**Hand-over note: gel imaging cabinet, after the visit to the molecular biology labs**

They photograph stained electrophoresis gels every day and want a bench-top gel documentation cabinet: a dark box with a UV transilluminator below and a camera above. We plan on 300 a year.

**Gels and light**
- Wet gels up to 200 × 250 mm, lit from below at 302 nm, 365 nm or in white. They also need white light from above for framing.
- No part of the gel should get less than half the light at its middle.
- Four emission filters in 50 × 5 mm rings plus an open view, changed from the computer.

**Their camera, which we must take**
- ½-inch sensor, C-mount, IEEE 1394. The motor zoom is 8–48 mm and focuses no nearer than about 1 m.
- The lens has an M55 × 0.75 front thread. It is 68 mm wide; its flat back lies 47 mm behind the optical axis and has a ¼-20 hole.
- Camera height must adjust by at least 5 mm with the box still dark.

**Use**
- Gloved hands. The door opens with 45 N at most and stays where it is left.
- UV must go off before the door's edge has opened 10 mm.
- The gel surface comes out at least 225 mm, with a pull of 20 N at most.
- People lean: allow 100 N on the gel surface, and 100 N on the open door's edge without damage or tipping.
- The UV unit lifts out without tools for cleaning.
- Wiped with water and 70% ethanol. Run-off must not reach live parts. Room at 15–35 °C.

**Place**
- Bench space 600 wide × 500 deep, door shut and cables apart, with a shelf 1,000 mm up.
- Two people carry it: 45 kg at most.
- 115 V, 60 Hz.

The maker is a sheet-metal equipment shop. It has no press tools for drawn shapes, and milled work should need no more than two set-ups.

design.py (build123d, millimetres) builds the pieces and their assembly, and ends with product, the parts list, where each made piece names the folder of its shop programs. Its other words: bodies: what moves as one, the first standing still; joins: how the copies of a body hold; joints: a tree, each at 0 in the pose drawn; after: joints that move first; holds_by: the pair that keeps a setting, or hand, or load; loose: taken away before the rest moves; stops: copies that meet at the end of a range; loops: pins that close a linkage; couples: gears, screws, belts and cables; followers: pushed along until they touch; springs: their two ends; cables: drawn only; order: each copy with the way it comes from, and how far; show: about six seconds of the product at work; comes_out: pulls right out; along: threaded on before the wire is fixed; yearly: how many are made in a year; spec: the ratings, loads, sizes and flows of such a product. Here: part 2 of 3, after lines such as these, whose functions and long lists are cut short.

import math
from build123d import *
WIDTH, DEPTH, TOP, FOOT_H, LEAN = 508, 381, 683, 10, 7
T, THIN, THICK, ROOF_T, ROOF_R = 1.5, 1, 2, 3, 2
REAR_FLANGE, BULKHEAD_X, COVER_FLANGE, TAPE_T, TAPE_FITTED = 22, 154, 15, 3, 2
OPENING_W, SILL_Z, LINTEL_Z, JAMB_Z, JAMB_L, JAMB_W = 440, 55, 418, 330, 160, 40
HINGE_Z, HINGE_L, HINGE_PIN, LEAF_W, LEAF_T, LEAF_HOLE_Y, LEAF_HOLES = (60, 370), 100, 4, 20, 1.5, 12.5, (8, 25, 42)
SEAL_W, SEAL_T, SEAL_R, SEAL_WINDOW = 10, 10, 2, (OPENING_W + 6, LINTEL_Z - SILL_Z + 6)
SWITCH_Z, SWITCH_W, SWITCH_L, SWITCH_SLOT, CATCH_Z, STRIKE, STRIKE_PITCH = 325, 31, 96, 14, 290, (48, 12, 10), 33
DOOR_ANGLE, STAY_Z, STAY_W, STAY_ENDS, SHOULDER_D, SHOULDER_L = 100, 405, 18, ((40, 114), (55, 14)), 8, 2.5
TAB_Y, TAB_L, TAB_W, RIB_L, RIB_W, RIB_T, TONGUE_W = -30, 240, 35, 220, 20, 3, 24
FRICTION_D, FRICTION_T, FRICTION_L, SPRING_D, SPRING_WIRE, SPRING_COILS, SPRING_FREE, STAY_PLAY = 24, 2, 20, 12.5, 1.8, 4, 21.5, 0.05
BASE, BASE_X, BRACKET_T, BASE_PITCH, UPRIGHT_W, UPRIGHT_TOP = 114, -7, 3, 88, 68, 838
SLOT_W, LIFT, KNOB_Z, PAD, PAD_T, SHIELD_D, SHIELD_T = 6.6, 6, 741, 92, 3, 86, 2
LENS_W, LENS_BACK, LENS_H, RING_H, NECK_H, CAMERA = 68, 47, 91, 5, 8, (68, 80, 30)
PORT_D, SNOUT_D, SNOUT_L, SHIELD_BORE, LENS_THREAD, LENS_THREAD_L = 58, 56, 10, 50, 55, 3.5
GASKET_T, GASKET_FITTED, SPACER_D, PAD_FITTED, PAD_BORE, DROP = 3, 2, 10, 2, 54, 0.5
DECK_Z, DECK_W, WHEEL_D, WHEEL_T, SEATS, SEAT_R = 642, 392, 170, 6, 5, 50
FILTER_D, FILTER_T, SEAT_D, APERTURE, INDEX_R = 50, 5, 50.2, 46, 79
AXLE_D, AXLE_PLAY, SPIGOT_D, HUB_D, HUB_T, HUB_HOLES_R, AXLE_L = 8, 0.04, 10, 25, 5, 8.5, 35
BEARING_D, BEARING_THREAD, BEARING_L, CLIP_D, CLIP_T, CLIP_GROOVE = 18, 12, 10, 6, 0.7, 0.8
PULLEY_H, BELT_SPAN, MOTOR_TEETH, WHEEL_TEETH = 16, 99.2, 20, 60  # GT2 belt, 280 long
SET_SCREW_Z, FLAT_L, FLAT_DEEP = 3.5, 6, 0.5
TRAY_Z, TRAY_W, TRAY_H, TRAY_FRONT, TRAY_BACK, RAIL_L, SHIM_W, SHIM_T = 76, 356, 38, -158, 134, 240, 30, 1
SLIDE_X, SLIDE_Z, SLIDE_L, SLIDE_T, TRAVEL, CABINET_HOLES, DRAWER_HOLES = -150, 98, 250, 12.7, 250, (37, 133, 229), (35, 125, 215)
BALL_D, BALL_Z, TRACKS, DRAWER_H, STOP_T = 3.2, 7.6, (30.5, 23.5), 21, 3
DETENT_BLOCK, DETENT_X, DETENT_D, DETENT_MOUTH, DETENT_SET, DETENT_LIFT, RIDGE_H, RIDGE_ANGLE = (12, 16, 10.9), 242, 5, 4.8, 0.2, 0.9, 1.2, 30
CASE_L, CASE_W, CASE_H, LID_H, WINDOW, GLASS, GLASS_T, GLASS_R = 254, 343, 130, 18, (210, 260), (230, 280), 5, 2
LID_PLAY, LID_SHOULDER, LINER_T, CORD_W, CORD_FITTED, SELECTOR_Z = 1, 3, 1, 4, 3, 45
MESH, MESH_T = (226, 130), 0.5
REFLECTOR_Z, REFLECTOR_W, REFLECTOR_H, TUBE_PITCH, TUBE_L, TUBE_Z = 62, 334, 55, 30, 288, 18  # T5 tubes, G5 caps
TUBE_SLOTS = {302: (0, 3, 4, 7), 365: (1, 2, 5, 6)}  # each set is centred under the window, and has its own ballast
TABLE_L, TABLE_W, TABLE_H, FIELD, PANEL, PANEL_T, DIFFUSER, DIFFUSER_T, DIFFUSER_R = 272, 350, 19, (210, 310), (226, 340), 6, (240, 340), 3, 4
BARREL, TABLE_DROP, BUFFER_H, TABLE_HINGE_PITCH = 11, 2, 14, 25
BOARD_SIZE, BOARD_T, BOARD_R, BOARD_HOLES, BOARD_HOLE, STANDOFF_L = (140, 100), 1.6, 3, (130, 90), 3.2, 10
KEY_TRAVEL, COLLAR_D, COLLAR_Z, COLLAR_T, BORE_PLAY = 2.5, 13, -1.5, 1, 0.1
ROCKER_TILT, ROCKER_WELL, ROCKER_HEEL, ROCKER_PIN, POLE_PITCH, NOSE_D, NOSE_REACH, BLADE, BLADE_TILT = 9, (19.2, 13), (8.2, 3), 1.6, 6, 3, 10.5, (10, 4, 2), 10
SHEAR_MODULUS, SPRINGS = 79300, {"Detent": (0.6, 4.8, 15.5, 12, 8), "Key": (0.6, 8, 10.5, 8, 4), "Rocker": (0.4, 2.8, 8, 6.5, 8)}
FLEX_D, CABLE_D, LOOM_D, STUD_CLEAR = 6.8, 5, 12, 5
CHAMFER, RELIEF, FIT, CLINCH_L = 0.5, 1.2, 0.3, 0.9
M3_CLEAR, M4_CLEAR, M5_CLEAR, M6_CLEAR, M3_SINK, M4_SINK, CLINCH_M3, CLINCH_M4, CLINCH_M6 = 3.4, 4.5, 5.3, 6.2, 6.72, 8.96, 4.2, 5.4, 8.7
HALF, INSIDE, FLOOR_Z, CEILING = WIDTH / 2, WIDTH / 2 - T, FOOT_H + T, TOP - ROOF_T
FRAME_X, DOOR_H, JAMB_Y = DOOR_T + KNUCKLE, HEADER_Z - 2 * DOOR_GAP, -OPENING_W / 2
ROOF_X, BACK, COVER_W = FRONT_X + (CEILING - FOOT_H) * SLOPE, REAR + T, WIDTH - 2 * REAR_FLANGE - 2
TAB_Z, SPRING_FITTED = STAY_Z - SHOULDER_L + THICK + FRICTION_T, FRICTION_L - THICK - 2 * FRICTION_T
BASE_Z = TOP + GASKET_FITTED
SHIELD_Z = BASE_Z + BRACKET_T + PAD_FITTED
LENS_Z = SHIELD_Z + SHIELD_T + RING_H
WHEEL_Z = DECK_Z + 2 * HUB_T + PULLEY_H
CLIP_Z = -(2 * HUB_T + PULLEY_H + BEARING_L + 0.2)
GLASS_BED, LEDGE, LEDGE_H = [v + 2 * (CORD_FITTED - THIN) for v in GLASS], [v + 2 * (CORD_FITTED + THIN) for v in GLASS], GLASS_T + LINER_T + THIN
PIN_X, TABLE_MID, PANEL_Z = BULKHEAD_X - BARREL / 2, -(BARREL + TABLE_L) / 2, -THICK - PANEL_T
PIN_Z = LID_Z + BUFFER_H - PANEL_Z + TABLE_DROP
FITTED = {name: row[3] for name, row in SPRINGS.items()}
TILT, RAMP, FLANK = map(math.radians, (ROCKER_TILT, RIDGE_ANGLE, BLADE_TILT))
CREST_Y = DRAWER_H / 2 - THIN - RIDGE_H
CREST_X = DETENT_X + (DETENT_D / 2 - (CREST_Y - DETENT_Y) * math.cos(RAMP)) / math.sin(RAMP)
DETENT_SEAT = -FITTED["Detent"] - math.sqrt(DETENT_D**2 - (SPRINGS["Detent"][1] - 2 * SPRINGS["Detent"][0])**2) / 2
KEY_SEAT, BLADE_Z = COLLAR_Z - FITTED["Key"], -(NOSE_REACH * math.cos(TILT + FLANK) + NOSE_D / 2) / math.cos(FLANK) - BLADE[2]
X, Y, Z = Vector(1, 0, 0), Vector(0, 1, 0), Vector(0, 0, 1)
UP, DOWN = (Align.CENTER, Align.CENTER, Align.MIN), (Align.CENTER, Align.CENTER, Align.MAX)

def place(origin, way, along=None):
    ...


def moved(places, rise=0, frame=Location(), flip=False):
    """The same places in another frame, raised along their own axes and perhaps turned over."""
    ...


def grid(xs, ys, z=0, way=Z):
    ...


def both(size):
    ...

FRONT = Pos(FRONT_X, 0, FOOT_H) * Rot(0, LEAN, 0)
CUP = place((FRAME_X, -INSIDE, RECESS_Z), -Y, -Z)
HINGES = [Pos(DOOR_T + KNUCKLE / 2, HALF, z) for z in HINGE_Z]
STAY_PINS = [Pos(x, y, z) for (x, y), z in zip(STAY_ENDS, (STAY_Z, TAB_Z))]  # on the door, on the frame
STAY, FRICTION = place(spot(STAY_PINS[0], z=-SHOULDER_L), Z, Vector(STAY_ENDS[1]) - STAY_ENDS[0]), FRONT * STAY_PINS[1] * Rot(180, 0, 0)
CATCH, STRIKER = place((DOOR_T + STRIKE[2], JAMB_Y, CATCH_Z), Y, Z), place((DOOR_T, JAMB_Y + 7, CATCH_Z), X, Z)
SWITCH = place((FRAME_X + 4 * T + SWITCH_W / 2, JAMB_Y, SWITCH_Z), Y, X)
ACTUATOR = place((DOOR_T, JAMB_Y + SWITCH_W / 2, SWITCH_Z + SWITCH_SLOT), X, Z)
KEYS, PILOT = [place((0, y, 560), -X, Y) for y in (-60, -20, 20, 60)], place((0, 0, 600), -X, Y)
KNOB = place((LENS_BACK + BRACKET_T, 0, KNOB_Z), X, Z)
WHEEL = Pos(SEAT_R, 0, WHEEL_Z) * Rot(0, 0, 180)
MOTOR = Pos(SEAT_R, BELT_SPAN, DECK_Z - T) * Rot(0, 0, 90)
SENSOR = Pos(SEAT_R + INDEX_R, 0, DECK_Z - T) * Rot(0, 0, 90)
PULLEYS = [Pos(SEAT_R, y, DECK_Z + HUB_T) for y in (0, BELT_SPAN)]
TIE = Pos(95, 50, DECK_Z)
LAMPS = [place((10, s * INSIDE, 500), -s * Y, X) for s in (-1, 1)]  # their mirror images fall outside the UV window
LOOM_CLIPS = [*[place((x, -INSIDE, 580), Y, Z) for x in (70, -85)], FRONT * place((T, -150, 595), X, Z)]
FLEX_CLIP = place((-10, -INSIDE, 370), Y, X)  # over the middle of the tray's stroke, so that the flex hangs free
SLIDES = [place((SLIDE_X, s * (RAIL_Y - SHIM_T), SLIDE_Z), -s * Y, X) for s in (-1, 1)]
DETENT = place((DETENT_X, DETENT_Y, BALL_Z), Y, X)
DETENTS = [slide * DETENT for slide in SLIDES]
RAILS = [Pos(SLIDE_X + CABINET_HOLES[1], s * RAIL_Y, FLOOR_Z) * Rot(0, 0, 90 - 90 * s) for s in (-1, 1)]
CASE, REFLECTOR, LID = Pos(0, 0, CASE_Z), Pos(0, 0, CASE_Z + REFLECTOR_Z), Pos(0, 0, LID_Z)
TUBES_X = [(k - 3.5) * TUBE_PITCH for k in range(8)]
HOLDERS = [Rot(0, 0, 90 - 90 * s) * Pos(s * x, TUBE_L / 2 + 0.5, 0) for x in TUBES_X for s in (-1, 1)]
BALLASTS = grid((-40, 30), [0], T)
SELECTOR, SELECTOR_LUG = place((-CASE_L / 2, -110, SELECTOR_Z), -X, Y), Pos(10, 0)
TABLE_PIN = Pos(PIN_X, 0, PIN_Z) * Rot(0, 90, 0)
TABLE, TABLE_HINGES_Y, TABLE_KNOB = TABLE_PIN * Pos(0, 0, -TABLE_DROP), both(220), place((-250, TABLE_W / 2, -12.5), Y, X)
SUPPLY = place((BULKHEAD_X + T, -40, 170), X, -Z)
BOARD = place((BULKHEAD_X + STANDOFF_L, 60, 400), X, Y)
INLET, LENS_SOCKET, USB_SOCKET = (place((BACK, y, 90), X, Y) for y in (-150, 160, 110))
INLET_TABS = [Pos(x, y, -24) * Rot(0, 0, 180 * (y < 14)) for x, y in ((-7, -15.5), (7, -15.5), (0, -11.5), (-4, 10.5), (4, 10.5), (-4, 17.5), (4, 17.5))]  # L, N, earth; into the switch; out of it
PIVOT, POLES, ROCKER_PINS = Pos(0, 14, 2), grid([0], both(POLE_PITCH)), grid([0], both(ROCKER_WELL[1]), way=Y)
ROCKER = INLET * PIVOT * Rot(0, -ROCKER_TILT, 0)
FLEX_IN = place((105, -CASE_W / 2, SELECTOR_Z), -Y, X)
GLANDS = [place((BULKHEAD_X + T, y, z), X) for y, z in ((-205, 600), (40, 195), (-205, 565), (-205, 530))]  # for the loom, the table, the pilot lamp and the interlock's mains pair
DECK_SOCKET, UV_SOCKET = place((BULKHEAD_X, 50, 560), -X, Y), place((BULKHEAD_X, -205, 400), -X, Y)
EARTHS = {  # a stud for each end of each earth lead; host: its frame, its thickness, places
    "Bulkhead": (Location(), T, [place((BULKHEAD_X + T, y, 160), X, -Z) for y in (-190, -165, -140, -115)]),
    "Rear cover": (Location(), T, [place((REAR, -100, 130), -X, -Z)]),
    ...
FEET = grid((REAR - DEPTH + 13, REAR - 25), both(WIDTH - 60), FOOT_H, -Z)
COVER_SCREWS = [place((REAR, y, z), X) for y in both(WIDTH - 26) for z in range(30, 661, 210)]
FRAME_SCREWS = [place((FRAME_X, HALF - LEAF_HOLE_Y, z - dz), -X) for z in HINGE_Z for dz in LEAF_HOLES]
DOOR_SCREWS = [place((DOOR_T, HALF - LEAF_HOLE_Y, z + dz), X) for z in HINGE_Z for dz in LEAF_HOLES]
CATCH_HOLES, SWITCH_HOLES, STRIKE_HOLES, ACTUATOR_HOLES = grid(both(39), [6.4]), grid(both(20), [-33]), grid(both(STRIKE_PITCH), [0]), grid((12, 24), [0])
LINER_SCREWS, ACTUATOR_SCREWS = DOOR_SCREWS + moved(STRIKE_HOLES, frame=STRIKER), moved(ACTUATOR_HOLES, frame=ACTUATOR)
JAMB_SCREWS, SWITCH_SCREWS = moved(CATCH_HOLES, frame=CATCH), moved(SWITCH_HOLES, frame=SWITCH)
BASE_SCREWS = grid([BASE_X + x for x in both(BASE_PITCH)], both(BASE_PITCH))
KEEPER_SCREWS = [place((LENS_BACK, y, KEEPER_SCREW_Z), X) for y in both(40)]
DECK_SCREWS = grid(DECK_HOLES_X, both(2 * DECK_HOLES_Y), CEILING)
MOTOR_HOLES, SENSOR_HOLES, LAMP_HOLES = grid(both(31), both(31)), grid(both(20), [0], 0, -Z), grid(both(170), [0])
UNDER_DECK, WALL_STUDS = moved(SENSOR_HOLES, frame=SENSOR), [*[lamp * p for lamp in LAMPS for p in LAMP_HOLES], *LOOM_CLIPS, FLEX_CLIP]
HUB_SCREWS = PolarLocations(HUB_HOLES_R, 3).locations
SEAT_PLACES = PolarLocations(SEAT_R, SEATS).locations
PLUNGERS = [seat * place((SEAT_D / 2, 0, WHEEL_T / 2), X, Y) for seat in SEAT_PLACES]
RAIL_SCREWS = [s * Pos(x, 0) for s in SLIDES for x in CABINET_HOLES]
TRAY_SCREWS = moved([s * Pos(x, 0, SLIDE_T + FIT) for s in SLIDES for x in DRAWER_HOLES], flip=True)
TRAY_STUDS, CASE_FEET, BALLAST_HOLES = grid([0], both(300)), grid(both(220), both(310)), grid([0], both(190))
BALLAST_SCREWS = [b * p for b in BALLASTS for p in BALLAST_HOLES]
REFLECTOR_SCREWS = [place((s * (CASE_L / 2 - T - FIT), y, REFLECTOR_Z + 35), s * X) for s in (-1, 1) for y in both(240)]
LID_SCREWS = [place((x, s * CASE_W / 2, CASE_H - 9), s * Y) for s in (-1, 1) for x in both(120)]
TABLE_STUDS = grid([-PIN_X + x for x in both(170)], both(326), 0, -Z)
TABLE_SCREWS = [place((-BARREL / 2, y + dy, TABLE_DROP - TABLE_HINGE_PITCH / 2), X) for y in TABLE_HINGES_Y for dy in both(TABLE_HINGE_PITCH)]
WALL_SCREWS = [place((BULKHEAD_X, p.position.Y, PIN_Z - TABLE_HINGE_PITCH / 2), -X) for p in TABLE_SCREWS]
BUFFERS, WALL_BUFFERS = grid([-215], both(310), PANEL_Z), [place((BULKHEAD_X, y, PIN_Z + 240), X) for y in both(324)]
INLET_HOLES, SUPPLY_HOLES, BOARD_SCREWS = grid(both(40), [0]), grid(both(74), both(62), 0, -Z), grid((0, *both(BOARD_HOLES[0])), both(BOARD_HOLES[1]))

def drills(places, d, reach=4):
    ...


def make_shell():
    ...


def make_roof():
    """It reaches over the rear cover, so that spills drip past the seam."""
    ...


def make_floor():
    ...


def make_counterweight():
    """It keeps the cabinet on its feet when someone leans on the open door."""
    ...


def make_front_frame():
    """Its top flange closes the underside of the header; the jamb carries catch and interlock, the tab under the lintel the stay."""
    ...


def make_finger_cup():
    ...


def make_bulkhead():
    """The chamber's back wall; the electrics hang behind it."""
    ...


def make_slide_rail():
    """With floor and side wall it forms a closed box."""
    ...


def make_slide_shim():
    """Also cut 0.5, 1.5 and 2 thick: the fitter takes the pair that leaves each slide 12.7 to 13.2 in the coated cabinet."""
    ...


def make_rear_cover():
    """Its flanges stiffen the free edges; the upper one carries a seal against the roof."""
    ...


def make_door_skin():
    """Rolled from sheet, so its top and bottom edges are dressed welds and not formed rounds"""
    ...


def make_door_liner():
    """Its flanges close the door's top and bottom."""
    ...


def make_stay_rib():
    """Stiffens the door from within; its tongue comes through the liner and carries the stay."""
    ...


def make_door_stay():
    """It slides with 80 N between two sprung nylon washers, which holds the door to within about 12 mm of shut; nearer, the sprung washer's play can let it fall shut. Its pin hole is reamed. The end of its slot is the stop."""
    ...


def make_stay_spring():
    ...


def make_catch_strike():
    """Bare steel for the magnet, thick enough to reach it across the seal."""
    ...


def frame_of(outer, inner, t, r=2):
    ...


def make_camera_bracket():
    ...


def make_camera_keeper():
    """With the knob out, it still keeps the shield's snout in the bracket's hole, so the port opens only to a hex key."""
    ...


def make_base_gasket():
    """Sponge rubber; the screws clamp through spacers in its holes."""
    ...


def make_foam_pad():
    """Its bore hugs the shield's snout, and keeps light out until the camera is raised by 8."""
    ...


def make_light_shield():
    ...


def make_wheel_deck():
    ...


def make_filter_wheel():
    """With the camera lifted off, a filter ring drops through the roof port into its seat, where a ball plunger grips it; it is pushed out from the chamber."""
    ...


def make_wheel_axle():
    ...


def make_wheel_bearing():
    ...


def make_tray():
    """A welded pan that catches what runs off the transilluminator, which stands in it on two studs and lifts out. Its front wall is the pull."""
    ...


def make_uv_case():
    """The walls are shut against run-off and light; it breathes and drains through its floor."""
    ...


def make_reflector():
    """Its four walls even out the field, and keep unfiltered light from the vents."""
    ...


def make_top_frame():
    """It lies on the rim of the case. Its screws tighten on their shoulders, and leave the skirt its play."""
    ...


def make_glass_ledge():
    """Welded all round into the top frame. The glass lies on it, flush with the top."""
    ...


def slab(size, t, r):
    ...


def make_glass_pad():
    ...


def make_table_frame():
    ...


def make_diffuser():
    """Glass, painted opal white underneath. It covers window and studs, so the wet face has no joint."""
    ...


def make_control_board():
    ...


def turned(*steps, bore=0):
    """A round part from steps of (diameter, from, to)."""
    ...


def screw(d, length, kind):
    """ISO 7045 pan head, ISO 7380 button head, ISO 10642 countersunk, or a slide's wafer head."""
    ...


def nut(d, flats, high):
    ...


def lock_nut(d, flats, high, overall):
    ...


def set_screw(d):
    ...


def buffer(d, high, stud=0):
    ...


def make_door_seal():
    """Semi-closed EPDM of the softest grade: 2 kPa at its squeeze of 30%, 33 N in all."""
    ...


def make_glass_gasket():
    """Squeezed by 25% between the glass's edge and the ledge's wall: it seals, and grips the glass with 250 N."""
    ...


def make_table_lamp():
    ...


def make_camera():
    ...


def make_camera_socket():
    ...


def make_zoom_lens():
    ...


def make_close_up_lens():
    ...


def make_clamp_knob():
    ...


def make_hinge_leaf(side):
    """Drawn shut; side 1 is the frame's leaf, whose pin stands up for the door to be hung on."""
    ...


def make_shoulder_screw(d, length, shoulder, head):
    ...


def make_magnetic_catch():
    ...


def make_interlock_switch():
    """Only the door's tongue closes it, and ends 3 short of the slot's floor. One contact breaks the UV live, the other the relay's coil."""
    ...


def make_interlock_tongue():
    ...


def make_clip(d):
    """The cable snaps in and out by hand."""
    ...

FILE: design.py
def make_stepper():
    with BuildPart() as motor:
        Box(42.3, 42.3, 34, align=DOWN)
        chamfer(motor.edges().filter_by(Axis.Z), 4.5)
        Cylinder(11, 2, align=UP)
        add(drills(MOTOR_HOLES, 3, 4.5) + drills([Pos()], 5.1, 20), mode=Mode.SUBTRACT)
    return motor.part


def make_motor_shaft():
    return turned((5, -20, 24)) - Pos(0, FLAT_DEEP - 3.5, 9) * slab((5, 2), 15, 0.1)


def radial(flat, round):
    """Where a pulley's two set screws bear: on the shaft's flat, and a quarter turn on."""
    return [place((flat, 0, SET_SCREW_Z), X), place((0, round, SET_SCREW_Z), Y)]


def make_pulley(teeth, bore, hub, thread):
    """Drawn to the pitch circle, without its teeth"""
    d = 2 * teeth / math.pi
    return turned((hub, 0, 7), (d + 3.5, 7, 8), (d, 8, 15), (d + 3.5, 15, PULLEY_H), bore=bore) - drills(radial(hub / 2, hub / 2), thread, hub / 2)


def make_belt():
    """Without its teeth"""
    big, small = WHEEL_TEETH / math.pi, MOTOR_TEETH / math.pi
    sin = (big - small) / BELT_SPAN
    cos = math.sqrt(1 - sin**2)
    with BuildPart() as belt:
        with BuildSketch():
            for grow, mode in ((1.2, Mode.ADD), (0, Mode.SUBTRACT)):
                a, b = big + grow, small + grow
                with BuildLine():
                    ThreePointArc((a * cos, a * sin), (0, -a), (-a * cos, a * sin))
                    ThreePointArc((b * cos, BELT_SPAN + b * sin), (0, BELT_SPAN + b), (-b * cos, BELT_SPAN + b * sin))
                    for s in (-1, 1):
                        Line((s * a * cos, a * sin), (s * b * cos, BELT_SPAN + b * sin))
                make_face(mode=mode)
        extrude(amount=3, both=True)
    return belt.part


def make_e_clip():
    with BuildPart() as clip:
        add(turned((12, 0, CLIP_T), bore=CLIP_D))
        Box(8, 5.3, 2, align=(Align.MIN, Align.CENTER, Align.CENTER), mode=Mode.SUBTRACT)
    return clip.part


def make_lugged(size, lugs, holes, d):
    """A unit whose base runs out into two screw lugs."""
    with BuildPart() as unit:
        add([slab(size[:2], size[2], 2), slab(lugs, 2, 2)])
        add(drills(holes, d), mode=Mode.SUBTRACT)
    return unit.part


def make_home_sensor():
    with BuildPart() as sensor:
        add([Pos(0, 0, -2) * slab((28, 13), 2, 3), turned((11, -8, WHEEL_Z - DECK_Z - 1))])
        add(drills(SENSOR_HOLES, M3_CLEAR), mode=Mode.SUBTRACT)
    return sensor.part


def slide_section(height, web, lip, front, back, tracks=None):
    with BuildPart() as rail:
        with BuildSketch(Plane.YZ.offset(front)):
            with Locations((0, (web + lip) / 2)):
                Rectangle(height, abs(lip - web))
                with Locations((0, math.copysign(1, lip - web))):
                    Rectangle(height - 2, abs(lip - web), mode=Mode.SUBTRACT)
            if tracks:
                with Locations((0, BALL_Z)), GridLocations(tracks, 0, 2, 1):
                    Circle(BALL_D / 2 + 0.05, mode=Mode.SUBTRACT)
        extrude(amount=back - front)
    return rail.part


def make_cabinet_rail():
    """The block at its back stops the shut slide, and holds the detent's ball and spring behind a lip."""
    lip = DETENT_SET + math.sqrt(DETENT_D**2 - DETENT_MOUTH**2) / 2
    with BuildPart() as rail:
        add(slide_section(35, 0, 10.9, 0, SLIDE_L, TRACKS[0]))
        with Locations((SLIDE_L, 0)):
            Box(*DETENT_BLOCK, align=(Align.MAX, Align.CENTER, Align.MIN))
            Box(STOP_T, DRAWER_H, DETENT_BLOCK[2], align=(Align.MAX, Align.CENTER, Align.MIN))
        add([DETENT * turned((DETENT_D + BORE_PLAY, DETENT_SEAT, lip), (DETENT_MOUTH, lip, DETENT_D / 2)), *drills(grid(CABINET_HOLES, [0]), M4_CLEAR)], mode=Mode.SUBTRACT)
    return rail.part


def make_middle_rail():
    with BuildPart() as rail:
        add(slide_section(28, 3.4, 11.3, 1, SLIDE_L - STOP_T))
        with Locations(*grid([0.74 * SLIDE_L], both(TRACKS[0]), BALL_Z), *grid([0.26 * SLIDE_L], both(TRACKS[1]), BALL_Z)):
            Cylinder(BALL_D / 2, 0.44 * SLIDE_L, rotation=(0, 90, 0))  # rows of balls
        add(drills(grid(CABINET_HOLES, [0], 4), 10), mode=Mode.SUBTRACT)
        with Locations((SLIDE_L, 0)):  # notch for the detent's block
            Box(*[v + 2 * FIT for v in DETENT_BLOCK], align=(Align.MAX, Align.CENTER, Align.MIN), mode=Mode.SUBTRACT)
    return rail.part


def make_drawer_rail():
    """A slide is fitted up to 0.5 thicker than it is sold, never thinner. The detent's ball bears on the ridge in one flange, and holds the rail on its stop."""
    with BuildPart() as rail:
        add(slide_section(DRAWER_H, SLIDE_T + FIT, 5.2, 0, SLIDE_L - STOP_T, TRACKS[1]))
        with BuildSketch(Plane.XY.offset(BALL_Z)):
            Polygon((CREST_X, CREST_Y), *[(CREST_X - x, CREST_Y + RIDGE_H) for x in both(2 * RIDGE_H / math.tan(RAMP))], align=None)
        extrude(amount=2, both=True)
        add(drills(grid(DRAWER_HOLES, [0], SLIDE_T), M4_CLEAR), mode=Mode.SUBTRACT)
    return rail.part


def coil(name):
    wire, d, _, fitted, _ = SPRINGS[name]
    return turned((d, 0, fitted), bore=d - 2 * wire)


def make_uv_tube():
    with BuildPart() as tube:
        Cylinder(8, TUBE_L, rotation=(90, 0, 0))
        with GridLocations(4.75, 0, 2, 1):
            Cylinder(1.15, TUBE_L + 13, rotation=(90, 0, 0))
    return tube.part


def make_tube_holder():
    """The pins drop down the slot and lock by a quarter turn."""
    with BuildPart() as holder:
        with Locations((0, 4.5)):
            Box(18, 9, TUBE_Z + 9, align=UP)
            Box(12, 7, 8, align=DOWN)
        with BuildSketch(Plane.YZ):
            Polygon((0.5, -THIN), (1.2, -5), (7.8, -5), (8.5, -THIN), align=None)  # barbs
        extrude(amount=3, both=True)
        with BuildSketch(Plane.XZ):
            with Locations((0, TUBE_Z)):
                Circle(3.55)
                Rectangle(2.5, 10, align=(Align.CENTER, Align.MIN))
        extrude(amount=-7, mode=Mode.SUBTRACT)
    return holder.part


def make_table_hinge_leaf(side):
    """Drawn with the table lowered; side 1 is the wall's leaf, which carries the pin."""
    low, high = (-20, 4.8) if side > 0 else (5, 20)
    with BuildPart() as leaf:
        with Locations((side * 3, 0, -13)):
            Box(5, 40, 14)
        with Locations((side * 3, (low + high) / 2, -3)):
            Box(5, high - low, 6)
        add(Rot(-90, 0, 0) * turned((BARREL, low, high)))
        add(Rot(-90, 0, 0) * turned((5 if side > 0 else 5.04, -20, 20)), mode=Mode.ADD if side > 0 else Mode.SUBTRACT)
        with Locations(*[place((side * 0.5, y, -TABLE_HINGE_PITCH / 2), -side * X) for y in both(TABLE_HINGE_PITCH)]):
            CounterSinkHole(4.3 / 2, M4_SINK / 2, 5, 90)
    return leaf.part


def make_power_supply():
    with BuildPart() as supply:
        Box(99, 82, 30, align=UP)
        with Locations((41, 0, 17)):
            Box(17, 82, 13, align=UP, mode=Mode.SUBTRACT)
        with Locations((41, -14, 17)), GridLocations(0, 9.5, 1, 5):
            Cylinder(3.3, 2.5, align=UP)  # L, N, earth, minus, plus
        add(drills(SUPPLY_HOLES, 3, 3.5), mode=Mode.SUBTRACT)
    return supply.part


def make_mains_inlet():
    with BuildPart() as inlet:
        add([slab((31, 51.5), 3, 2), slab((50, 12), 3, 5), Pos(0, 0, -24) * slab((27.1, 47.1), 24, 2)])
        with Locations(*moved(INLET_HOLES, 3)):
            CounterSinkHole(M3_CLEAR / 2, M3_SINK / 2, 3, 90)
        with BuildSketch(Plane.XY.offset(3)):  # IEC C14
            Polygon((-12.3, -21.8), (12.3, -21.8), (12.3, -10.2), (7.3, -5.2), (-7.3, -5.2), (-12.3, -10.2), align=None)
        extrude(amount=-16.5, mode=Mode.SUBTRACT)
        with Locations(*INLET_TABS[:3]):
            Box(2, 4, 25, align=UP)
        with Locations(*INLET_TABS):
            Box(0.8, 4.8, 8, align=DOWN)
        with Locations(PIVOT * Pos(0, 0, -ROCKER_HEEL[0] * math.sin(TILT) - ROCKER_HEEL[1] * math.cos(TILT))):  # the well's floor stops the rocker's heels
            Box(*ROCKER_WELL, 18, align=UP, mode=Mode.SUBTRACT)
        with Locations(PIVOT):
            Box(BLADE[0], ROCKER_WELL[1], -BLADE_Z, align=DOWN, mode=Mode.SUBTRACT)
        add(drills(moved(ROCKER_PINS, frame=PIVOT), ROCKER_PIN, 1.2))
        add(Pos(0, 0.3, 2) * frame_of((24, 8), (23, 7), 1, 0.5), mode=Mode.SUBTRACT)  # fuse drawer
    return inlet.part


def make_flag_terminal():
    """It springs open by 0.1 on the tab. Its wire leaves sideways, clear of the bulkhead."""
    return Pos(0, 0, -12) * slab((3.4, 6.4), 12, 0.5) + place((0, 0, -10), Y) * turned((3.8, 0, 12)) - Box(0.7, 4.8, 16.2)


def make_mains_rocker():
    """Its stem guides a sprung plunger for each pole."""
    heel, low = ROCKER_HEEL
    with BuildPart() as rocker:
        with BuildSketch(Plane.XZ):
            Polygon((-8.8, 3.2), (0, 1.8), (8.8, 3.2), (heel, -low), (-heel, -low), align=None)
        extrude(amount=6.3, both=True)
        Box(NOSE_D + 2, POLE_PITCH + NOSE_D + 2, NOSE_REACH - 0.5, align=DOWN)
        with Locations(*POLES):
            Cylinder((NOSE_D + BORE_PLAY) / 2, NOSE_REACH, align=DOWN, mode=Mode.SUBTRACT)
        add(drills(ROCKER_PINS, ROCKER_PIN + BORE_PLAY, 1.4), mode=Mode.SUBTRACT)
    return rocker.part


def make_rocker_plunger():
    with BuildPart() as plunger:
        Cylinder(NOSE_D / 2, NOSE_REACH - FITTED["Rocker"], align=UP)
        Sphere(NOSE_D / 2)
    return plunger.part


def make_contact_blade():
    length, width, high = BLADE
    with BuildPart() as blade:
        with BuildSketch(Plane.XZ):
            Polygon((0, 0), (length / 2, 0), (length / 2, high - length / 2 * math.tan(FLANK)), (0, high), align=None)
            mirror(about=Plane.YZ)
        extrude(amount=width / 2, both=True)
    return blade.part


def make_key():
    with BuildPart() as key:
        add(turned((18, 0, 2), (16, -15, 0), (14, -26, -15)))
        add(turned((12.1, COLLAR_Z, 2), (COLLAR_D + BORE_PLAY, COLLAR_Z - KEY_TRAVEL, COLLAR_Z + COLLAR_T), (SPRINGS["Key"][1] + FIT, KEY_SEAT, 0)), mode=Mode.SUBTRACT)  # the button's collar stops it both ways
        with Locations(*grid((-4, 0, 4), [0], -26)):
            Box(0.5, 2.8, 7, align=DOWN)
    return key.part


def make_selector_switch():
    return turned((26, -20 - T, -T), (10, -T, 7)) + SELECTOR_LUG * turned((3, -T, 0)) - turned((6.05, -10, 7))


def make_gland():
    with BuildPart() as gland:
        add([turned((19, 0, 1), (16, -7, 7), (18, 7, 23)), Pos(0, 0, 1) * nut(16, 19, 4.5), Pos(0, 0, 6.5) * nut(16, 19, 8)])
        fillet(gland.edges().sort_by(Axis.Z)[-1], 3)
        Hole(5)
    return gland.part


def make_selector_knob():
    with BuildPart() as knob:
        add(turned((6, -10, 9), (22, 9, 13)))
        add(Pos(0, 0, 13) * slab((7, 22), 9, 2))
    return knob.part


def make_ring_terminal():
    with BuildPart() as terminal:
        add(turned((8, 0, 0.75), bore=4.3))
        with Locations((5.5, 0, 0)):
            Box(5, 3, 0.75, align=UP)
        add(place((7, 0, 2.15), X) * turned((4.3, 0, 10)))
    return terminal.part


def behind(places, t, frame=Location()):
    """The far face of a sheet t thick, where its nuts sit."""
    return moved(places, -t, frame, True)


def each(part, *places):
    return [p * part for group in places for p in (group if isinstance(group, list) else [group])]


if __name__ == "__main__":
    m3x4, m3x5, m3x6, m3x8, m3x10 = (screw(3, length, "pan") for length in (4, 5, 6, 8, 10))
    m3x6_sunk, m4x14_sunk = screw(3, 6, "sunk"), screw(4, 14, "sunk")
    m3_washer, m3_nut, m4_nut, m4_lock = turned((7, 0, 0.5), bore=3.2), nut(3, 5.5, 2.4), nut(4, 7, 3.2), lock_nut(4, 7, 3.2, 5)
    m3_clinch, m4_clinch = turned((6.3, 0, 1.5), (CLINCH_M3, -CLINCH_L, 0), bore=3), turned((7.9, 0, 2), (CLINCH_M4, -CLINCH_L, 0), bore=4)
    earths = [frame * p for frame, _, places in EARTHS.values() for p in places]
    m12_socket, m12_plug = turned((20, 0, 4), (16, -15, 0), (10, -19, -15)) - turned((12, -5, 4)), turned((12, -4.5, 4), (20, 4, 9.5), (19, 9.5, 50))
    tubes = {nm: [REFLECTOR * Pos(TUBES_X[k], 0, TUBE_Z) for k in slots] for nm, slots in TUBE_SLOTS.items()}
    assembly = Compound(children=[
        Pos() * make_shell(),  # Shell-1
        Pos() * make_roof(),  # Roof-1
        Pos() * make_floor(),  # Floor-1
        Pos() * make_counterweight(),  # Counterweight-1
        FRONT * make_front_frame(),  # Front frame-1
        FRONT * CUP * make_finger_cup(),  # Finger cup-1
        Pos() * make_bulkhead(),  # Bulkhead-1
        *each(make_slide_rail(), RAILS),  # Slide rail
        *each(turned((11, 0, 4), (CLINCH_M6, -CLINCH_L, 0), bore=6), behind(FEET, T)),  # Foot nut
        *each(buffer(25, FOOT_H, 18), moved(FEET, flip=True)),  # Foot
        Pos() * make_rear_cover(),  # Rear cover-1
        *each(m3_clinch, behind(COVER_SCREWS, T)),  # Cover nut
        *each(m3x6, moved(COVER_SCREWS, T)),  # Cover screw
        Pos(BACK - COVER_FLANGE + 6, 0, CEILING - TAPE_FITTED) * slab((SEAL_W, COVER_W), TAPE_T, 0.5),  # Cover seal-1
        FRONT * make_door_skin(),  # Door skin-1
        FRONT * make_door_liner(),  # Door liner-1
        FRONT * place((FRAME_X, 0, (SILL_Z + LINTEL_Z) / 2), -X, Y) * make_door_seal(),  # Door seal-1
        *each(make_hinge_leaf(1), moved(HINGES, frame=FRONT)),  # Frame leaf
        *each(make_hinge_leaf(-1), moved(HINGES, frame=FRONT)),  # Door leaf
        *each(m3_clinch, behind(FRAME_SCREWS + JAMB_SCREWS, T, FRONT)),  # Frame nut
        *each(m3_clinch, behind(LINER_SCREWS, THICK, FRONT)),  # Door nut
        *each(m3x6, moved(FRAME_SCREWS, LEAF_T, FRONT)),  # Frame leaf screw
        *each(m3x6, moved(DOOR_SCREWS, LEAF_T, FRONT)),  # Door leaf screw
        FRONT * STAY_PINS[0] * make_stay_rib(),  # Stay rib-1
        FRONT * STAY * make_door_stay(),  # Door stay-1
        FRONT * STAY_PINS[0] * Rot(180, 0, 0) * make_shoulder_screw(5, 10, SHOULDER_L, 3),  # Stay pin-1
        FRONT * STAY_PINS[0] * Pos(0, 0, RIB_T) * lock_nut(5, 8, 4.7, 6.2),  # Stay nut-1
        FRICTION * make_shoulder_screw(6, 11, FRICTION_L, 5.5),  # Friction pin-1
        *each(turned((FRICTION_D, 0, FRICTION_T), bore=8.4), FRICTION, FRICTION * Pos(0, 0, FRICTION_T + THICK)),  # Friction washer
        FRICTION * Pos(0, 0, FRICTION_L - SPRING_FITTED) * make_stay_spring(),  # Stay spring-1
        FRONT * STAY_PINS[1] * Pos(0, 0, T) * lock_nut(6, 10, 5.2, 7),  # Friction nut-1
        FRONT * STRIKER * make_catch_strike(),  # Catch strike-1
        *each(screw(3, 16, "sunk"), moved(STRIKE_HOLES, STRIKE[2], FRONT * STRIKER)),  # Strike screw
        FRONT * CATCH * make_magnetic_catch(),  # Magnetic catch-1
        *each(m3x6, moved(CATCH_HOLES, 3, FRONT * CATCH)),  # Catch screw
        FRONT * SWITCH * make_interlock_switch(),  # Interlock switch-1
        *each(m4_clinch, behind(SWITCH_SCREWS, T, FRONT)),  # Switch nut
        *each(screw(4, 35, "button"), moved(SWITCH_SCREWS, SWITCH_W, FRONT)),  # Switch screw
        FRONT * ACTUATOR * make_interlock_tongue(),  # Interlock tongue-1
        *each(m4_clinch, behind(ACTUATOR_SCREWS, THICK, FRONT)),  # Tongue nut
        *each(screw(4, 8, "button"), moved(ACTUATOR_SCREWS, 3, FRONT)),  # Tongue screw
        FRONT * PILOT * turned((12, 0, 1.8), (6.5, 1.8, 3.1), (10, -30, 0)),  # Pilot lamp-1
        *each(nut(10, 13, 2), behind([PILOT], T, FRONT)),  # Pilot nut
        *each(make_key(), moved(KEYS, frame=FRONT)),  # Key switch
        *each(turned((12, COLLAR_Z, 2.3), (COLLAR_D, COLLAR_Z, COLLAR_Z + COLLAR_T)), moved(KEYS, frame=FRONT)),  # Key button
        *each(coil("Key"), moved(KEYS, KEY_SEAT, FRONT)),  # Key spring
        *each(nut(16, 18, 3), behind(KEYS, T, FRONT)),  # Key nut
        Pos(0, 0, BASE_Z - GASKET_T) * make_base_gasket(),  # Base gasket-1
        Pos(0, 0, BASE_Z) * make_camera_bracket(),  # Camera bracket-1
        *each(turned((SPACER_D, 0, GASKET_FITTED), bore=M4_CLEAR), moved(BASE_SCREWS, TOP)),  # Gasket spacer
        *each(m4_clinch, behind(moved(BASE_SCREWS, TOP), ROOF_T)),  # Roof nut
        *each(screw(4, 10, "sunk"), moved(BASE_SCREWS, BASE_Z + BRACKET_T)),  # Bracket screw
        Pos(0, 0, BASE_Z + BRACKET_T) * make_foam_pad(),  # Foam pad-1
        Pos(0, 0, SHIELD_Z) * make_light_shield(),  # Light shield-1
        Pos(0, 0, LENS_Z - RING_H) * make_close_up_lens(),  # Close-up lens-1
        Pos(0, 0, LENS_Z) * make_zoom_lens(),  # Zoom lens-1
        Pos(0, 0, LENS_Z + LENS_H + NECK_H) * make_camera(),  # Camera-1
        Pos(0, 0, LENS_Z + LENS_H + NECK_H) * make_camera_socket(),  # Camera socket-1
        KNOB * make_clamp_knob(),  # Clamp knob-1
        Pos() * make_camera_keeper(),  # Camera keeper-1
        *each(m4_clinch, behind(KEEPER_SCREWS, BRACKET_T)),  # Keeper nut
        *each(screw(4, 10, "button"), moved(KEEPER_SCREWS, BRACKET_T)),  # Keeper screw
        Pos() * make_wheel_deck(),  # Wheel deck-1
        *each(m3_clinch, behind(DECK_SCREWS + UNDER_DECK, T)),  # Deck nut
        *each(m3x6_sunk, moved(DECK_SCREWS, ROOF_T)),  # Deck screw
        TIE * Pos(-1.8, 0, -5) * Rot(0, 90, 0) * frame_of((12.4, 10.4), (10, 8), 3.6, 1),  # Cable tie-1
        Pos(SEAT_R, 0, DECK_Z) * make_wheel_bearing(),  # Wheel bearing-1
        place((SEAT_R, 0, DECK_Z - T), -Z) * nut(BEARING_THREAD, 17, 4),  # Bearing nut-1
        WHEEL * make_wheel_axle(),  # Wheel axle-1
        WHEEL * Pos(0, 0, CLIP_Z - CLIP_T) * make_e_clip(),  # Axle clip-1
        WHEEL * make_filter_wheel(),  # Filter wheel-1
        *each(m3x10, moved(HUB_SCREWS, WHEEL_T, WHEEL)),  # Wheel screw
        Pos((SEAT_D - FILTER_D) / 2, 0, WHEEL_Z + WHEEL_T) * turned((FILTER_D, -FILTER_T, 0)),  # Orange filter-1
        WHEEL * SEAT_PLACES[1] * Pos((FILTER_D - SEAT_D) / 2, 0, WHEEL_T) * turned((FILTER_D, -FILTER_T, 0)),  # Blue filter-1
        WHEEL * SEAT_PLACES[2] * Pos((FILTER_D - SEAT_D) / 2, 0, WHEEL_T) * turned((FILTER_D, -FILTER_T, 0)),  # Green filter-1
        WHEEL * SEAT_PLACES[3] * Pos((FILTER_D - SEAT_D) / 2, 0, WHEEL_T) * turned((FILTER_D, -FILTER_T, 0)),  # Red filter-1
        *each(turned((3, 0, 7)) + Pos(0, 0, 0.75 - SEAT_D + FILTER_D) * Sphere(0.75) - Pos(0, 0, 7) * Box(0.4, 3, 1), moved(PLUNGERS, frame=WHEEL)),  # Ball plunger
        PULLEYS[0] * make_pulley(WHEEL_TEETH, AXLE_D, 20, 4),  # Wheel pulley-1
        *each(set_screw(4), moved(radial(AXLE_D / 2 - FLAT_DEEP, (AXLE_D - AXLE_PLAY) / 2), 5, PULLEYS[0])),  # Wheel set screw
        PULLEYS[1] * make_pulley(MOTOR_TEETH, 5, 16, 3),  # Motor pulley-1
        *each(set_screw(3), moved(radial(2.5 - FLAT_DEEP, 2.5), 5, PULLEYS[1])),  # Motor set screw
        PULLEYS[0] * Pos(0, 0, 11.5) * make_belt(),  # Belt-1
        MOTOR * make_stepper(),  # Stepper motor-1
        MOTOR * make_motor_shaft(),  # Motor shaft-1
        *each(m3x5, moved(MOTOR_HOLES, T, MOTOR)),  # Motor screw
        SENSOR * make_home_sensor(),  # Home sensor-1
        *each(m3x6, moved(SENSOR_HOLES, 2, SENSOR)),  # Sensor screw
        *each(make_lugged((160, 16, 9), (180, 16), LAMP_HOLES, STUD_CLEAR), LAMPS),  # Overhead lamp
        *each(make_clip(LOOM_D), LOOM_CLIPS),  # Loom clip
        FLEX_CLIP * make_clip(FLEX_D),  # Flex clip-1
        *each(turned((4.5, 0, 1), (3, 0, 8)), WALL_STUDS),  # Wall stud
        *each(m3_washer, moved(WALL_STUDS, 2)),  # Wall washer
        *each(m3_nut, moved(WALL_STUDS, 2.5)),  # Wall nut
        *each(make_slide_shim(), moved(SLIDES, -SHIM_T)),  # Slide shim
        *each(make_cabinet_rail(), SLIDES),  # Cabinet rail
        *each(make_middle_rail(), SLIDES),  # Middle rail
        *each(make_drawer_rail(), SLIDES),  # Drawer rail
        *each(Sphere(DETENT_D / 2), DETENTS),  # Detent ball
        *each(coil("Detent"), moved(DETENTS, DETENT_SEAT)),  # Detent spring
        *each(m4_clinch, behind(RAIL_SCREWS, SHIM_T + THICK)),  # Rail nut
        *each(screw(4, 8, "wafer"), moved(RAIL_SCREWS, 1)),  # Rail screw
        *each(m4_clinch, behind(TRAY_SCREWS, T)),  # Tray nut
        *each(screw(4, 6, "wafer"), moved(TRAY_SCREWS, 1)),  # Tray screw
        *each(turned((4, 0, 16)), moved(TRAY_STUDS, TRAY_Z)),  # Tray stud
        Pos() * make_tray(),  # Tray-1
        CASE * make_uv_case(),  # UV case-1
        *each(m3_clinch, behind(LID_SCREWS + BALLAST_SCREWS, T, CASE)),  # Case nut
        *each(buffer(20, FOOT_H), moved(CASE_FEET, frame=CASE)),  # Case foot
        *each(make_lugged((40, 176, 28), (30, 200), BALLAST_HOLES, M3_CLEAR), moved(BALLASTS, frame=CASE)),  # Ballast
        *each(m3x6, moved(BALLAST_SCREWS, 2, CASE)),  # Ballast screw
        CASE * SELECTOR * make_selector_switch(),  # Selector switch-1
        CASE * SELECTOR * nut(10, 14, 2),  # Selector nut-1
        CASE * SELECTOR * make_selector_knob(),  # Selector knob-1
        REFLECTOR * make_reflector(),  # Reflector-1
        *each(m3_clinch, behind(REFLECTOR_SCREWS, THIN, CASE)),  # Reflector nut
        *each(m3x5, moved(REFLECTOR_SCREWS, FIT + T, CASE)),  # Reflector screw
        *each(make_tube_holder(), moved(HOLDERS, frame=REFLECTOR)),  # Tube holder
        *each(make_uv_tube(), tubes[302]),  # UV tube 302 nm
        *each(make_uv_tube(), tubes[365]),  # UV tube 365 nm
        LID * make_top_frame(),  # Top frame-1
        *each(screw(3, LID_SHOULDER + 5, "wafer") + turned((4, -LID_SHOULDER, 0)), moved(LID_SCREWS, LID_SHOULDER + CLINCH_L - T, CASE)),  # Top frame screw
        LID * Pos(0, 0, -LEDGE_H) * make_glass_ledge(),  # Glass ledge-1
        LID * Pos(0, 0, -LEDGE_H - MESH_T) * slab(MESH, MESH_T, 1),  # Field mesh-1
        LID * Pos(0, 0, -GLASS_T) * make_glass_gasket(),  # Glass gasket-1
        LID * Pos(0, 0, -GLASS_T) * slab(GLASS, GLASS_T, GLASS_R),  # UV filter glass-1
        LID * Pos(0, 0, THIN - LEDGE_H) * make_glass_pad(),  # Glass pad-1
        LID * slab((100, 150), 6, 1),  # Gel-1
        TABLE * make_table_frame(),  # Table frame-1
        TABLE * Pos(-PIN_X, 0) * frame_of(DIFFUSER, FIELD, LINER_T, DIFFUSER_R),  # Diffuser tape-1
        TABLE * Pos(-PIN_X, 0, LINER_T) * make_diffuser(),  # Diffuser-1
        TABLE * make_table_lamp(),  # Table lamp-1
        *each(turned((3, 0, 12)), moved(TABLE_STUDS, frame=TABLE)),  # Table stud
        *each(m3_nut, moved(TABLE_STUDS, -PANEL_Z, TABLE)),  # Table nut
        TABLE * TABLE_KNOB * turned((4, -6, 0), (8, 0, 8), (12, 8, 16)),  # Table knob-1
        TABLE * TABLE_KNOB * Pos(0, 0, -THICK - 3.2) * m4_nut,  # Table knob nut-1

        *each(buffer(20, BUFFER_H), moved(BUFFERS, frame=TABLE)),  # Buffer
        *each(buffer(12, BARREL / 2 + TABLE_DROP - LINER_T - DIFFUSER_T), WALL_BUFFERS),  # Wall buffer
        *each(make_table_hinge_leaf(1), grid([PIN_X], TABLE_HINGES_Y, PIN_Z)),  # Wall leaf
        *each(make_table_hinge_leaf(-1), moved(grid([0], TABLE_HINGES_Y), frame=TABLE_PIN)),  # Table leaf
        *each(m4x14_sunk, moved(WALL_SCREWS, 5)),  # Wall leaf screw
        *each(m4_lock, behind(WALL_SCREWS, T)),  # Wall leaf nut
        *each(m4x14_sunk, moved(TABLE_SCREWS, 5, TABLE)),  # Table leaf screw
        *each(m4_lock, behind(TABLE_SCREWS, THICK, TABLE)),  # Table leaf nut
        SUPPLY * make_power_supply(),  # Power supply-1
        *each(m3_washer, moved(SUPPLY_HOLES, T, SUPPLY)),  # Supply washer
        *each(m3x4, moved(SUPPLY_HOLES, T + 0.5, SUPPLY)),  # Supply screw
        *each(turned((CLINCH_M3, 0, STANDOFF_L), bore=3), moved(BOARD_SCREWS, -STANDOFF_L, BOARD)),  # Standoff
        BOARD * make_control_board(),  # Control board-1
        *each(m3x8, moved(BOARD_SCREWS, BOARD_T, BOARD)),  # Board screw
        INLET * make_mains_inlet(),  # Mains inlet-1
        ROCKER * make_mains_rocker(),  # Mains rocker-1
        *each(make_rocker_plunger(), moved(POLES, -NOSE_REACH, ROCKER)),  # Rocker plunger
        *each(coil("Rocker"), behind(POLES, 0, ROCKER)),  # Rocker spring
        *each(make_contact_blade(), moved(POLES, BLADE_Z, INLET * PIVOT)),  # Contact blade
        *each(screw(3, 10, "sunk"), moved(INLET_HOLES, 3, INLET)),  # Inlet screw
        *each(lock_nut(3, 5.5, 2.4, 4), behind(INLET_HOLES, T, INLET)),  # Inlet nut
        *each(make_flag_terminal(), moved(INLET_TABS, frame=INLET)),  # Flag terminal
        LENS_SOCKET * (turned((19, 0, 2), (16, -10, 8)) - turned((13, 1, 8))),  # Lens socket-1
        LENS_SOCKET * Pos(0, 0, -T - 3) * nut(16, 19, 3),  # Lens socket nut-1
        LENS_SOCKET * (turned((18, 2.5, 14), (14, 14, 34)) - turned((16, 2.5, 8))),  # Lens plug-1
        USB_SOCKET * (turned((26, 0, 2), (22, -18, 0)) - Pos(0, 0, -8) * slab((8.5, 7.8), 10, 1)),  # USB socket-1
        USB_SOCKET * Pos(0, 0, -T - 4) * nut(22, 26, 4),  # USB socket nut-1
        *each(make_gland(), GLANDS, CASE * FLEX_IN),  # Gland
        *each(nut(16, 22, 5), behind([*GLANDS, CASE * FLEX_IN], T)),  # Gland nut
        DECK_SOCKET * m12_socket,  # Deck socket-1
        *each(nut(16, 19, 3), behind([DECK_SOCKET], T)),  # Deck socket nut
        DECK_SOCKET * m12_plug,  # Deck plug-1
        UV_SOCKET * m12_socket,  # UV socket-1
        *each(nut(16, 19, 3), behind([UV_SOCKET], T)),  # UV socket nut
        UV_SOCKET * m12_plug,  # UV plug-1
        *each(turned((4, 0, 10)), *[moved(places, -t, frame) for frame, t, places in EARTHS.values()]),  # Earth stud
        *each(make_ring_terminal(), earths),  # Earth terminal
        *each(m4_lock, moved(earths, 0.75)),  # Earth nut
    ])


def thread(male, d, pitch, start, end):
    return {"male": male, "d": d, "pitch": pitch, "from": start, "to": end}


def axial(male, d, pitch, start, end, at=(0, 0)):
    return thread(male, d, pitch, (*at, start), (*at, end))


def tapped(places, depth, d=3, pitch=0.5):
    return [thread(False, d, pitch, p.position, (p * Pos(0, 0, -depth)).position) for p in places]


STEEL, STAINLESS, ALUMINIUM = "steel DC01", "stainless steel 304", "aluminium 5052-H32"
GREY, BLACK, ANODISED = "#373c3f paint", "black paint", "#1f1d1c anodised"
MADE = {  # name: copies, material, finish
    "Shell": (1, STEEL, GREY), "Roof": (1, "mild steel S235", GREY), "Floor": (1, STEEL, BLACK), "Counterweight": (1, "mild steel S235", BLACK), "Front frame": (1, STEEL, BLACK),
    "Finger cup": (1, "mild steel S235", GREY), "Bulkhead": (1, STEEL, BLACK), "Slide rail": (2, STEEL, BLACK), "Slide shim": (2, STAINLESS, "stainless steel"), "Rear cover": (1, STEEL, GREY),
    "Door skin": (1, ALUMINIUM, "#a4a7aa paint"), "Door liner": (1, ALUMINIUM, BLACK), "Stay spring": (1, "spring steel", "zinc steel"),
    "Stay rib": (1, ALUMINIUM, BLACK), "Door stay": (1, STAINLESS, "stainless steel"), "Catch strike": (1, "mild steel S235", "zinc steel"),
    "Camera bracket": (1, ALUMINIUM, ANODISED), "Camera keeper": (1, ALUMINIUM, ANODISED), "Base gasket": (1, "foam", "black foam"), "Foam pad": (1, "foam", "black foam"),
    "Light shield": (1, "aluminium 6061-T6", ANODISED), "Wheel deck": (1, STEEL, BLACK), "Filter wheel": (1, "aluminium 6061-T6", ANODISED),
    "Wheel axle": (1, "stainless steel 303", "stainless steel"), "Wheel bearing": (1, "phosphor bronze", "bronze"), "Tray": (1, STEEL, BLACK), "UV case": (1, STEEL, BLACK),
    "Reflector": (1, ALUMINIUM, "polished aluminium"), "Top frame": (1, STAINLESS, "stainless steel"),
    "Glass ledge": (1, STAINLESS, "stainless steel"), "Glass pad": (1, "silicone", "black rubber"),
    "Table frame": (1, ALUMINIUM, ANODISED), "Diffuser": (1, "soda-lime glass", "white paint"), "Control board": (1, "FR4", "green plastic"),
}
STANDARD = {  # name: copies, standard
    "Foot nut": (4, "CLINCH M6"), "Cover nut": (8, "CLINCH M3"), "Cover screw": (8, "ISO7045 M3x6"), "Frame nut": (8, "CLINCH M3"), "Door nut": (8, "CLINCH M3"),
    "Frame leaf screw": (6, "ISO7045 M3x6"), "Door leaf screw": (6, "ISO7045 M3x6"), "Stay nut": (1, "ISO7040 M5"), "Friction nut": (1, "ISO7040 M6"), "Strike screw": (2, "ISO10642 M3x16"),
    "Catch screw": (2, "ISO7045 M3x6"), "Switch nut": (2, "CLINCH M4"), "Switch screw": (2, "ISO7380 M4x35"), "Tongue nut": (2, "CLINCH M4"), "Tongue screw": (2, "ISO7380 M4x8"),
    "Keeper nut": (2, "CLINCH M4"), "Keeper screw": (2, "ISO7380 M4x10"),
    "Roof nut": (4, "CLINCH M4"), "Bracket screw": (4, "ISO10642 M4x10"), "Deck nut": (6, "CLINCH M3"), "Deck screw": (4, "ISO10642 M3x6"),
    "Axle clip": (1, "DIN6799 6"), "Wheel screw": (3, "ISO7045 M3x10"), "Wheel set screw": (2, "ISO4026 M4x5"), "Motor set screw": (2, "ISO4026 M3x5"),
    "Motor screw": (4, "ISO7045 M3x5"), "Sensor screw": (2, "ISO7045 M3x6"), "Wall washer": (8, "ISO7089 M3"), "Wall nut": (8, "ISO4032 M3"), "Rail nut": (6, "CLINCH M4"), "Tray nut": (6, "CLINCH M4"), "Tray stud": (2, "STUD M4x16"),
    "Case nut": (8, "CLINCH M3"), "Case foot": (4, "FOOT 20x10"), "Ballast screw": (4, "ISO7045 M3x6"), "Reflector nut": (4, "CLINCH M3"), "Reflector screw": (4, "ISO7045 M3x5"),
    "Table stud": (4, "STUD M3x12"), "Table nut": (4, "ISO4032 M3"), "Table knob nut": (1, "ISO4032 M4"),
    "Buffer": (2, "FOOT 20x14"), "Wall buffer": (2, "FOOT 12x3.5"), "Wall leaf screw": (4, "ISO10642 M4x14"), "Wall leaf nut": (4, "ISO10511 M4"),
    "Table leaf screw": (4, "ISO10642 M4x14"), "Table leaf nut": (4, "ISO10511 M4"), "Standoff": (6, "STANDOFF M3x10"), "Board screw": (6, "ISO7045 M3x8"), "Earth nut": (10, "ISO10511 M4"),
    "Supply washer": (4, "ISO7089 M3"), "Supply screw": (4, "ISO7045 M3x4"),  # they enter the supply by 2, the most that it allows
    "Inlet screw": (2, "ISO10642 M3x10"), "Inlet nut": (2, "ISO10511 M3"), "Earth stud": (10, "STUD M4x10"),  # that in the top frame is of hardened stainless steel
}
ZINC, STAINLESS_UNIT, PLASTIC, WIRE = ("zinc steel", "zinc steel"), (STAINLESS, "stainless steel"), ("pa6", "black plastic"), ("spring steel", "zinc steel")
COILS = {name: f"spring {wire} x {d}, free length {free}, {SHEAR_MODULUS * wire**4 / (8 * (d - wire)**3 * coils):.2f} N/mm" for name, (wire, d, free, _, coils) in SPRINGS.items()}
CONNECTORS = {"Deck": "A, 8 pins, 30 V, 2 A", "UV": "S, 2 pins and leading earth, 250 V, 12 A"}
UNITS = {  # what is bought: {piece: (copies, material, finish, grams, threads...)}
    "rubber foot with stud 25 x 10, M6 x 18, 28 kg": {"Foot": (4, "rubber", "black rubber", 14, axial(True, 6, 1, 0, 18))},
    "stainless flag hinge, lift-off, 100 x 40 x 1.5, left, six plain holes, 20 kg a pair": {"Frame leaf": (2, *STAINLESS_UNIT, 27), "Door leaf": (2, *STAINLESS_UNIT, 20)},
    "self-adhesive EPDM foam strip 10 x 10, soft, 1.7 m in four butted lengths": {"Door seal": (1, "foam", "black foam", 17)},
    "self-adhesive EPDM foam strip 10 x 3, closed-cell": {"Cover seal": (1, "foam", "black foam", 2)},
    "shoulder screw 8 x 20, M6, ISO 7379, 12.9": {"Friction pin": (1, "alloy steel 12.9", "blackened steel", 15, axial(True, 6, 1, -2.6, -11))},
    "plastic washer M8, 8.4 x 24 x 2, wide, nylon": {"Friction washer": (2, "pa6", "white plastic", 0.9)},
    "low-head shoulder screw 8 x 2.5, M5 x 10, class 12.9": {"Stay pin": (1, "hardened alloy steel", "blackened steel", 5, axial(True, 5, 0.8, -1.2, -10))},
    "magnetic catch 50 x 15, 6 kg": {"Magnetic catch": (1, "ferrite magnet between mild steel poles", "black plastic", 22)},
    "safety door switch 31 x 96, 2 NC 1 NO, positive opening, 250 V 3 A": {"Interlock switch": (1, "pa6-gf30", "red plastic", 110)},
    "angled tongue for a safety door switch, 16 x 3": {"Interlock tongue": (1, *STAINLESS_UNIT, 22)},
    "panel indicator lamp 10 mm, neon, 115 V AC, red": {"Pilot lamp": (1, "brass", "nickel", 10, axial(True, 10, 0.75, 0, -28)), "Pilot nut": (1, "brass", "nickel", 1.2, axial(False, 10, 0.75, 0, 2))},
    f"stainless push button switch M16, momentary, flush, 3 A, 4 N, return {COILS['Key']}": {
        "Key switch": (4, *STAINLESS_UNIT, 14, axial(True, 16, 1, 0, -15)), "Key button": (4, *STAINLESS_UNIT, 2), "Key spring": (4, *WIRE, 0.3), "Key nut": (4, "brass", "nickel", 2, axial(False, 16, 1, 0, 3))},
    "steel spacer ring 4.5 x 10 x 2": {"Gasket spacer": (4, *ZINC, 1)},
    "close-up lens +2 dioptres, M55": {"Close-up lens": (1, "aluminium and glass", "black plastic", 25, axial(False, LENS_THREAD, 0.75, 0, LENS_THREAD_L + FIT), axial(True, LENS_THREAD, 0.75, RING_H, RING_H + LENS_THREAD_L))},
    "motor zoom lens 8-48 mm f/1.2, C-mount, 12 V 1 W": {"Zoom lens": (1, "aluminium and glass", "#171717 plastic", 400, axial(False, LENS_THREAD, 0.75, 0, LENS_THREAD_L + FIT), axial(True, 25.4, 0.794, LENS_H + 3, LENS_H + 6.8),
                                                                       thread(False, 6.35, 1.27, (LENS_BACK, 0, KNOB_Z - LENS_Z), (LENS_BACK - 9, 0, KNOB_Z - LENS_Z)))},
    "CCD camera 1/2 inch, 1392 x 1040, C-mount, powered over IEEE 1394a, 3 W": {"Camera": (1, "aluminium", "#17181d plastic", 200, axial(False, 25.4, 0.794, 3 - NECK_H, 0)), "Camera socket": (1, "steel", "nickel", 2)},
    "four-lobe knob 41, 1/4-20 x 9.5 stud": {"Clamp knob": (1, *PLASTIC, 22, axial(True, 6.35, 1.27, 0, -9.5))},
    **{f"emission filter {band}/50 nm in an aluminium ring, 50 x 5": {f"{colour} filter": (1, "aluminium", f"{colour.lower()} glass", 22)}
       for colour, band in (("Orange", 595), ("Blue", 450), ("Green", 535), ("Red", 650))},
    "slotted thrust screw with sprung ball M3 x 7, 1.5 to 3 N": {"Ball plunger": (SEATS, "mild steel", "blackened steel", 0.3, axial(True, 3, 0.5, 7, 0))},
    "thin panel nut M12x1, hexagon 17, 4 thick, brass": {"Bearing nut": (1, "brass", "nickel", 4.5, axial(False, BEARING_THREAD, 1, 0, 4))},
    "timing pulley GT2, 60 teeth, 6 mm belt, bore 8": {"Wheel pulley": (1, "aluminium 6061", "aluminium", 32, *tapped(radial(10, 10), 6, 4, 0.7))},
    "timing pulley GT2, 20 teeth, 6 mm belt, bore 5": {"Motor pulley": (1, "aluminium 6061", "aluminium", 6, *tapped(radial(8, 8), 5.5))},
    "timing belt round-tooth 2 mm, 6 wide, endless, 280 long, 140 teeth": {"Belt": (1, "rubber", "black rubber", 2)},
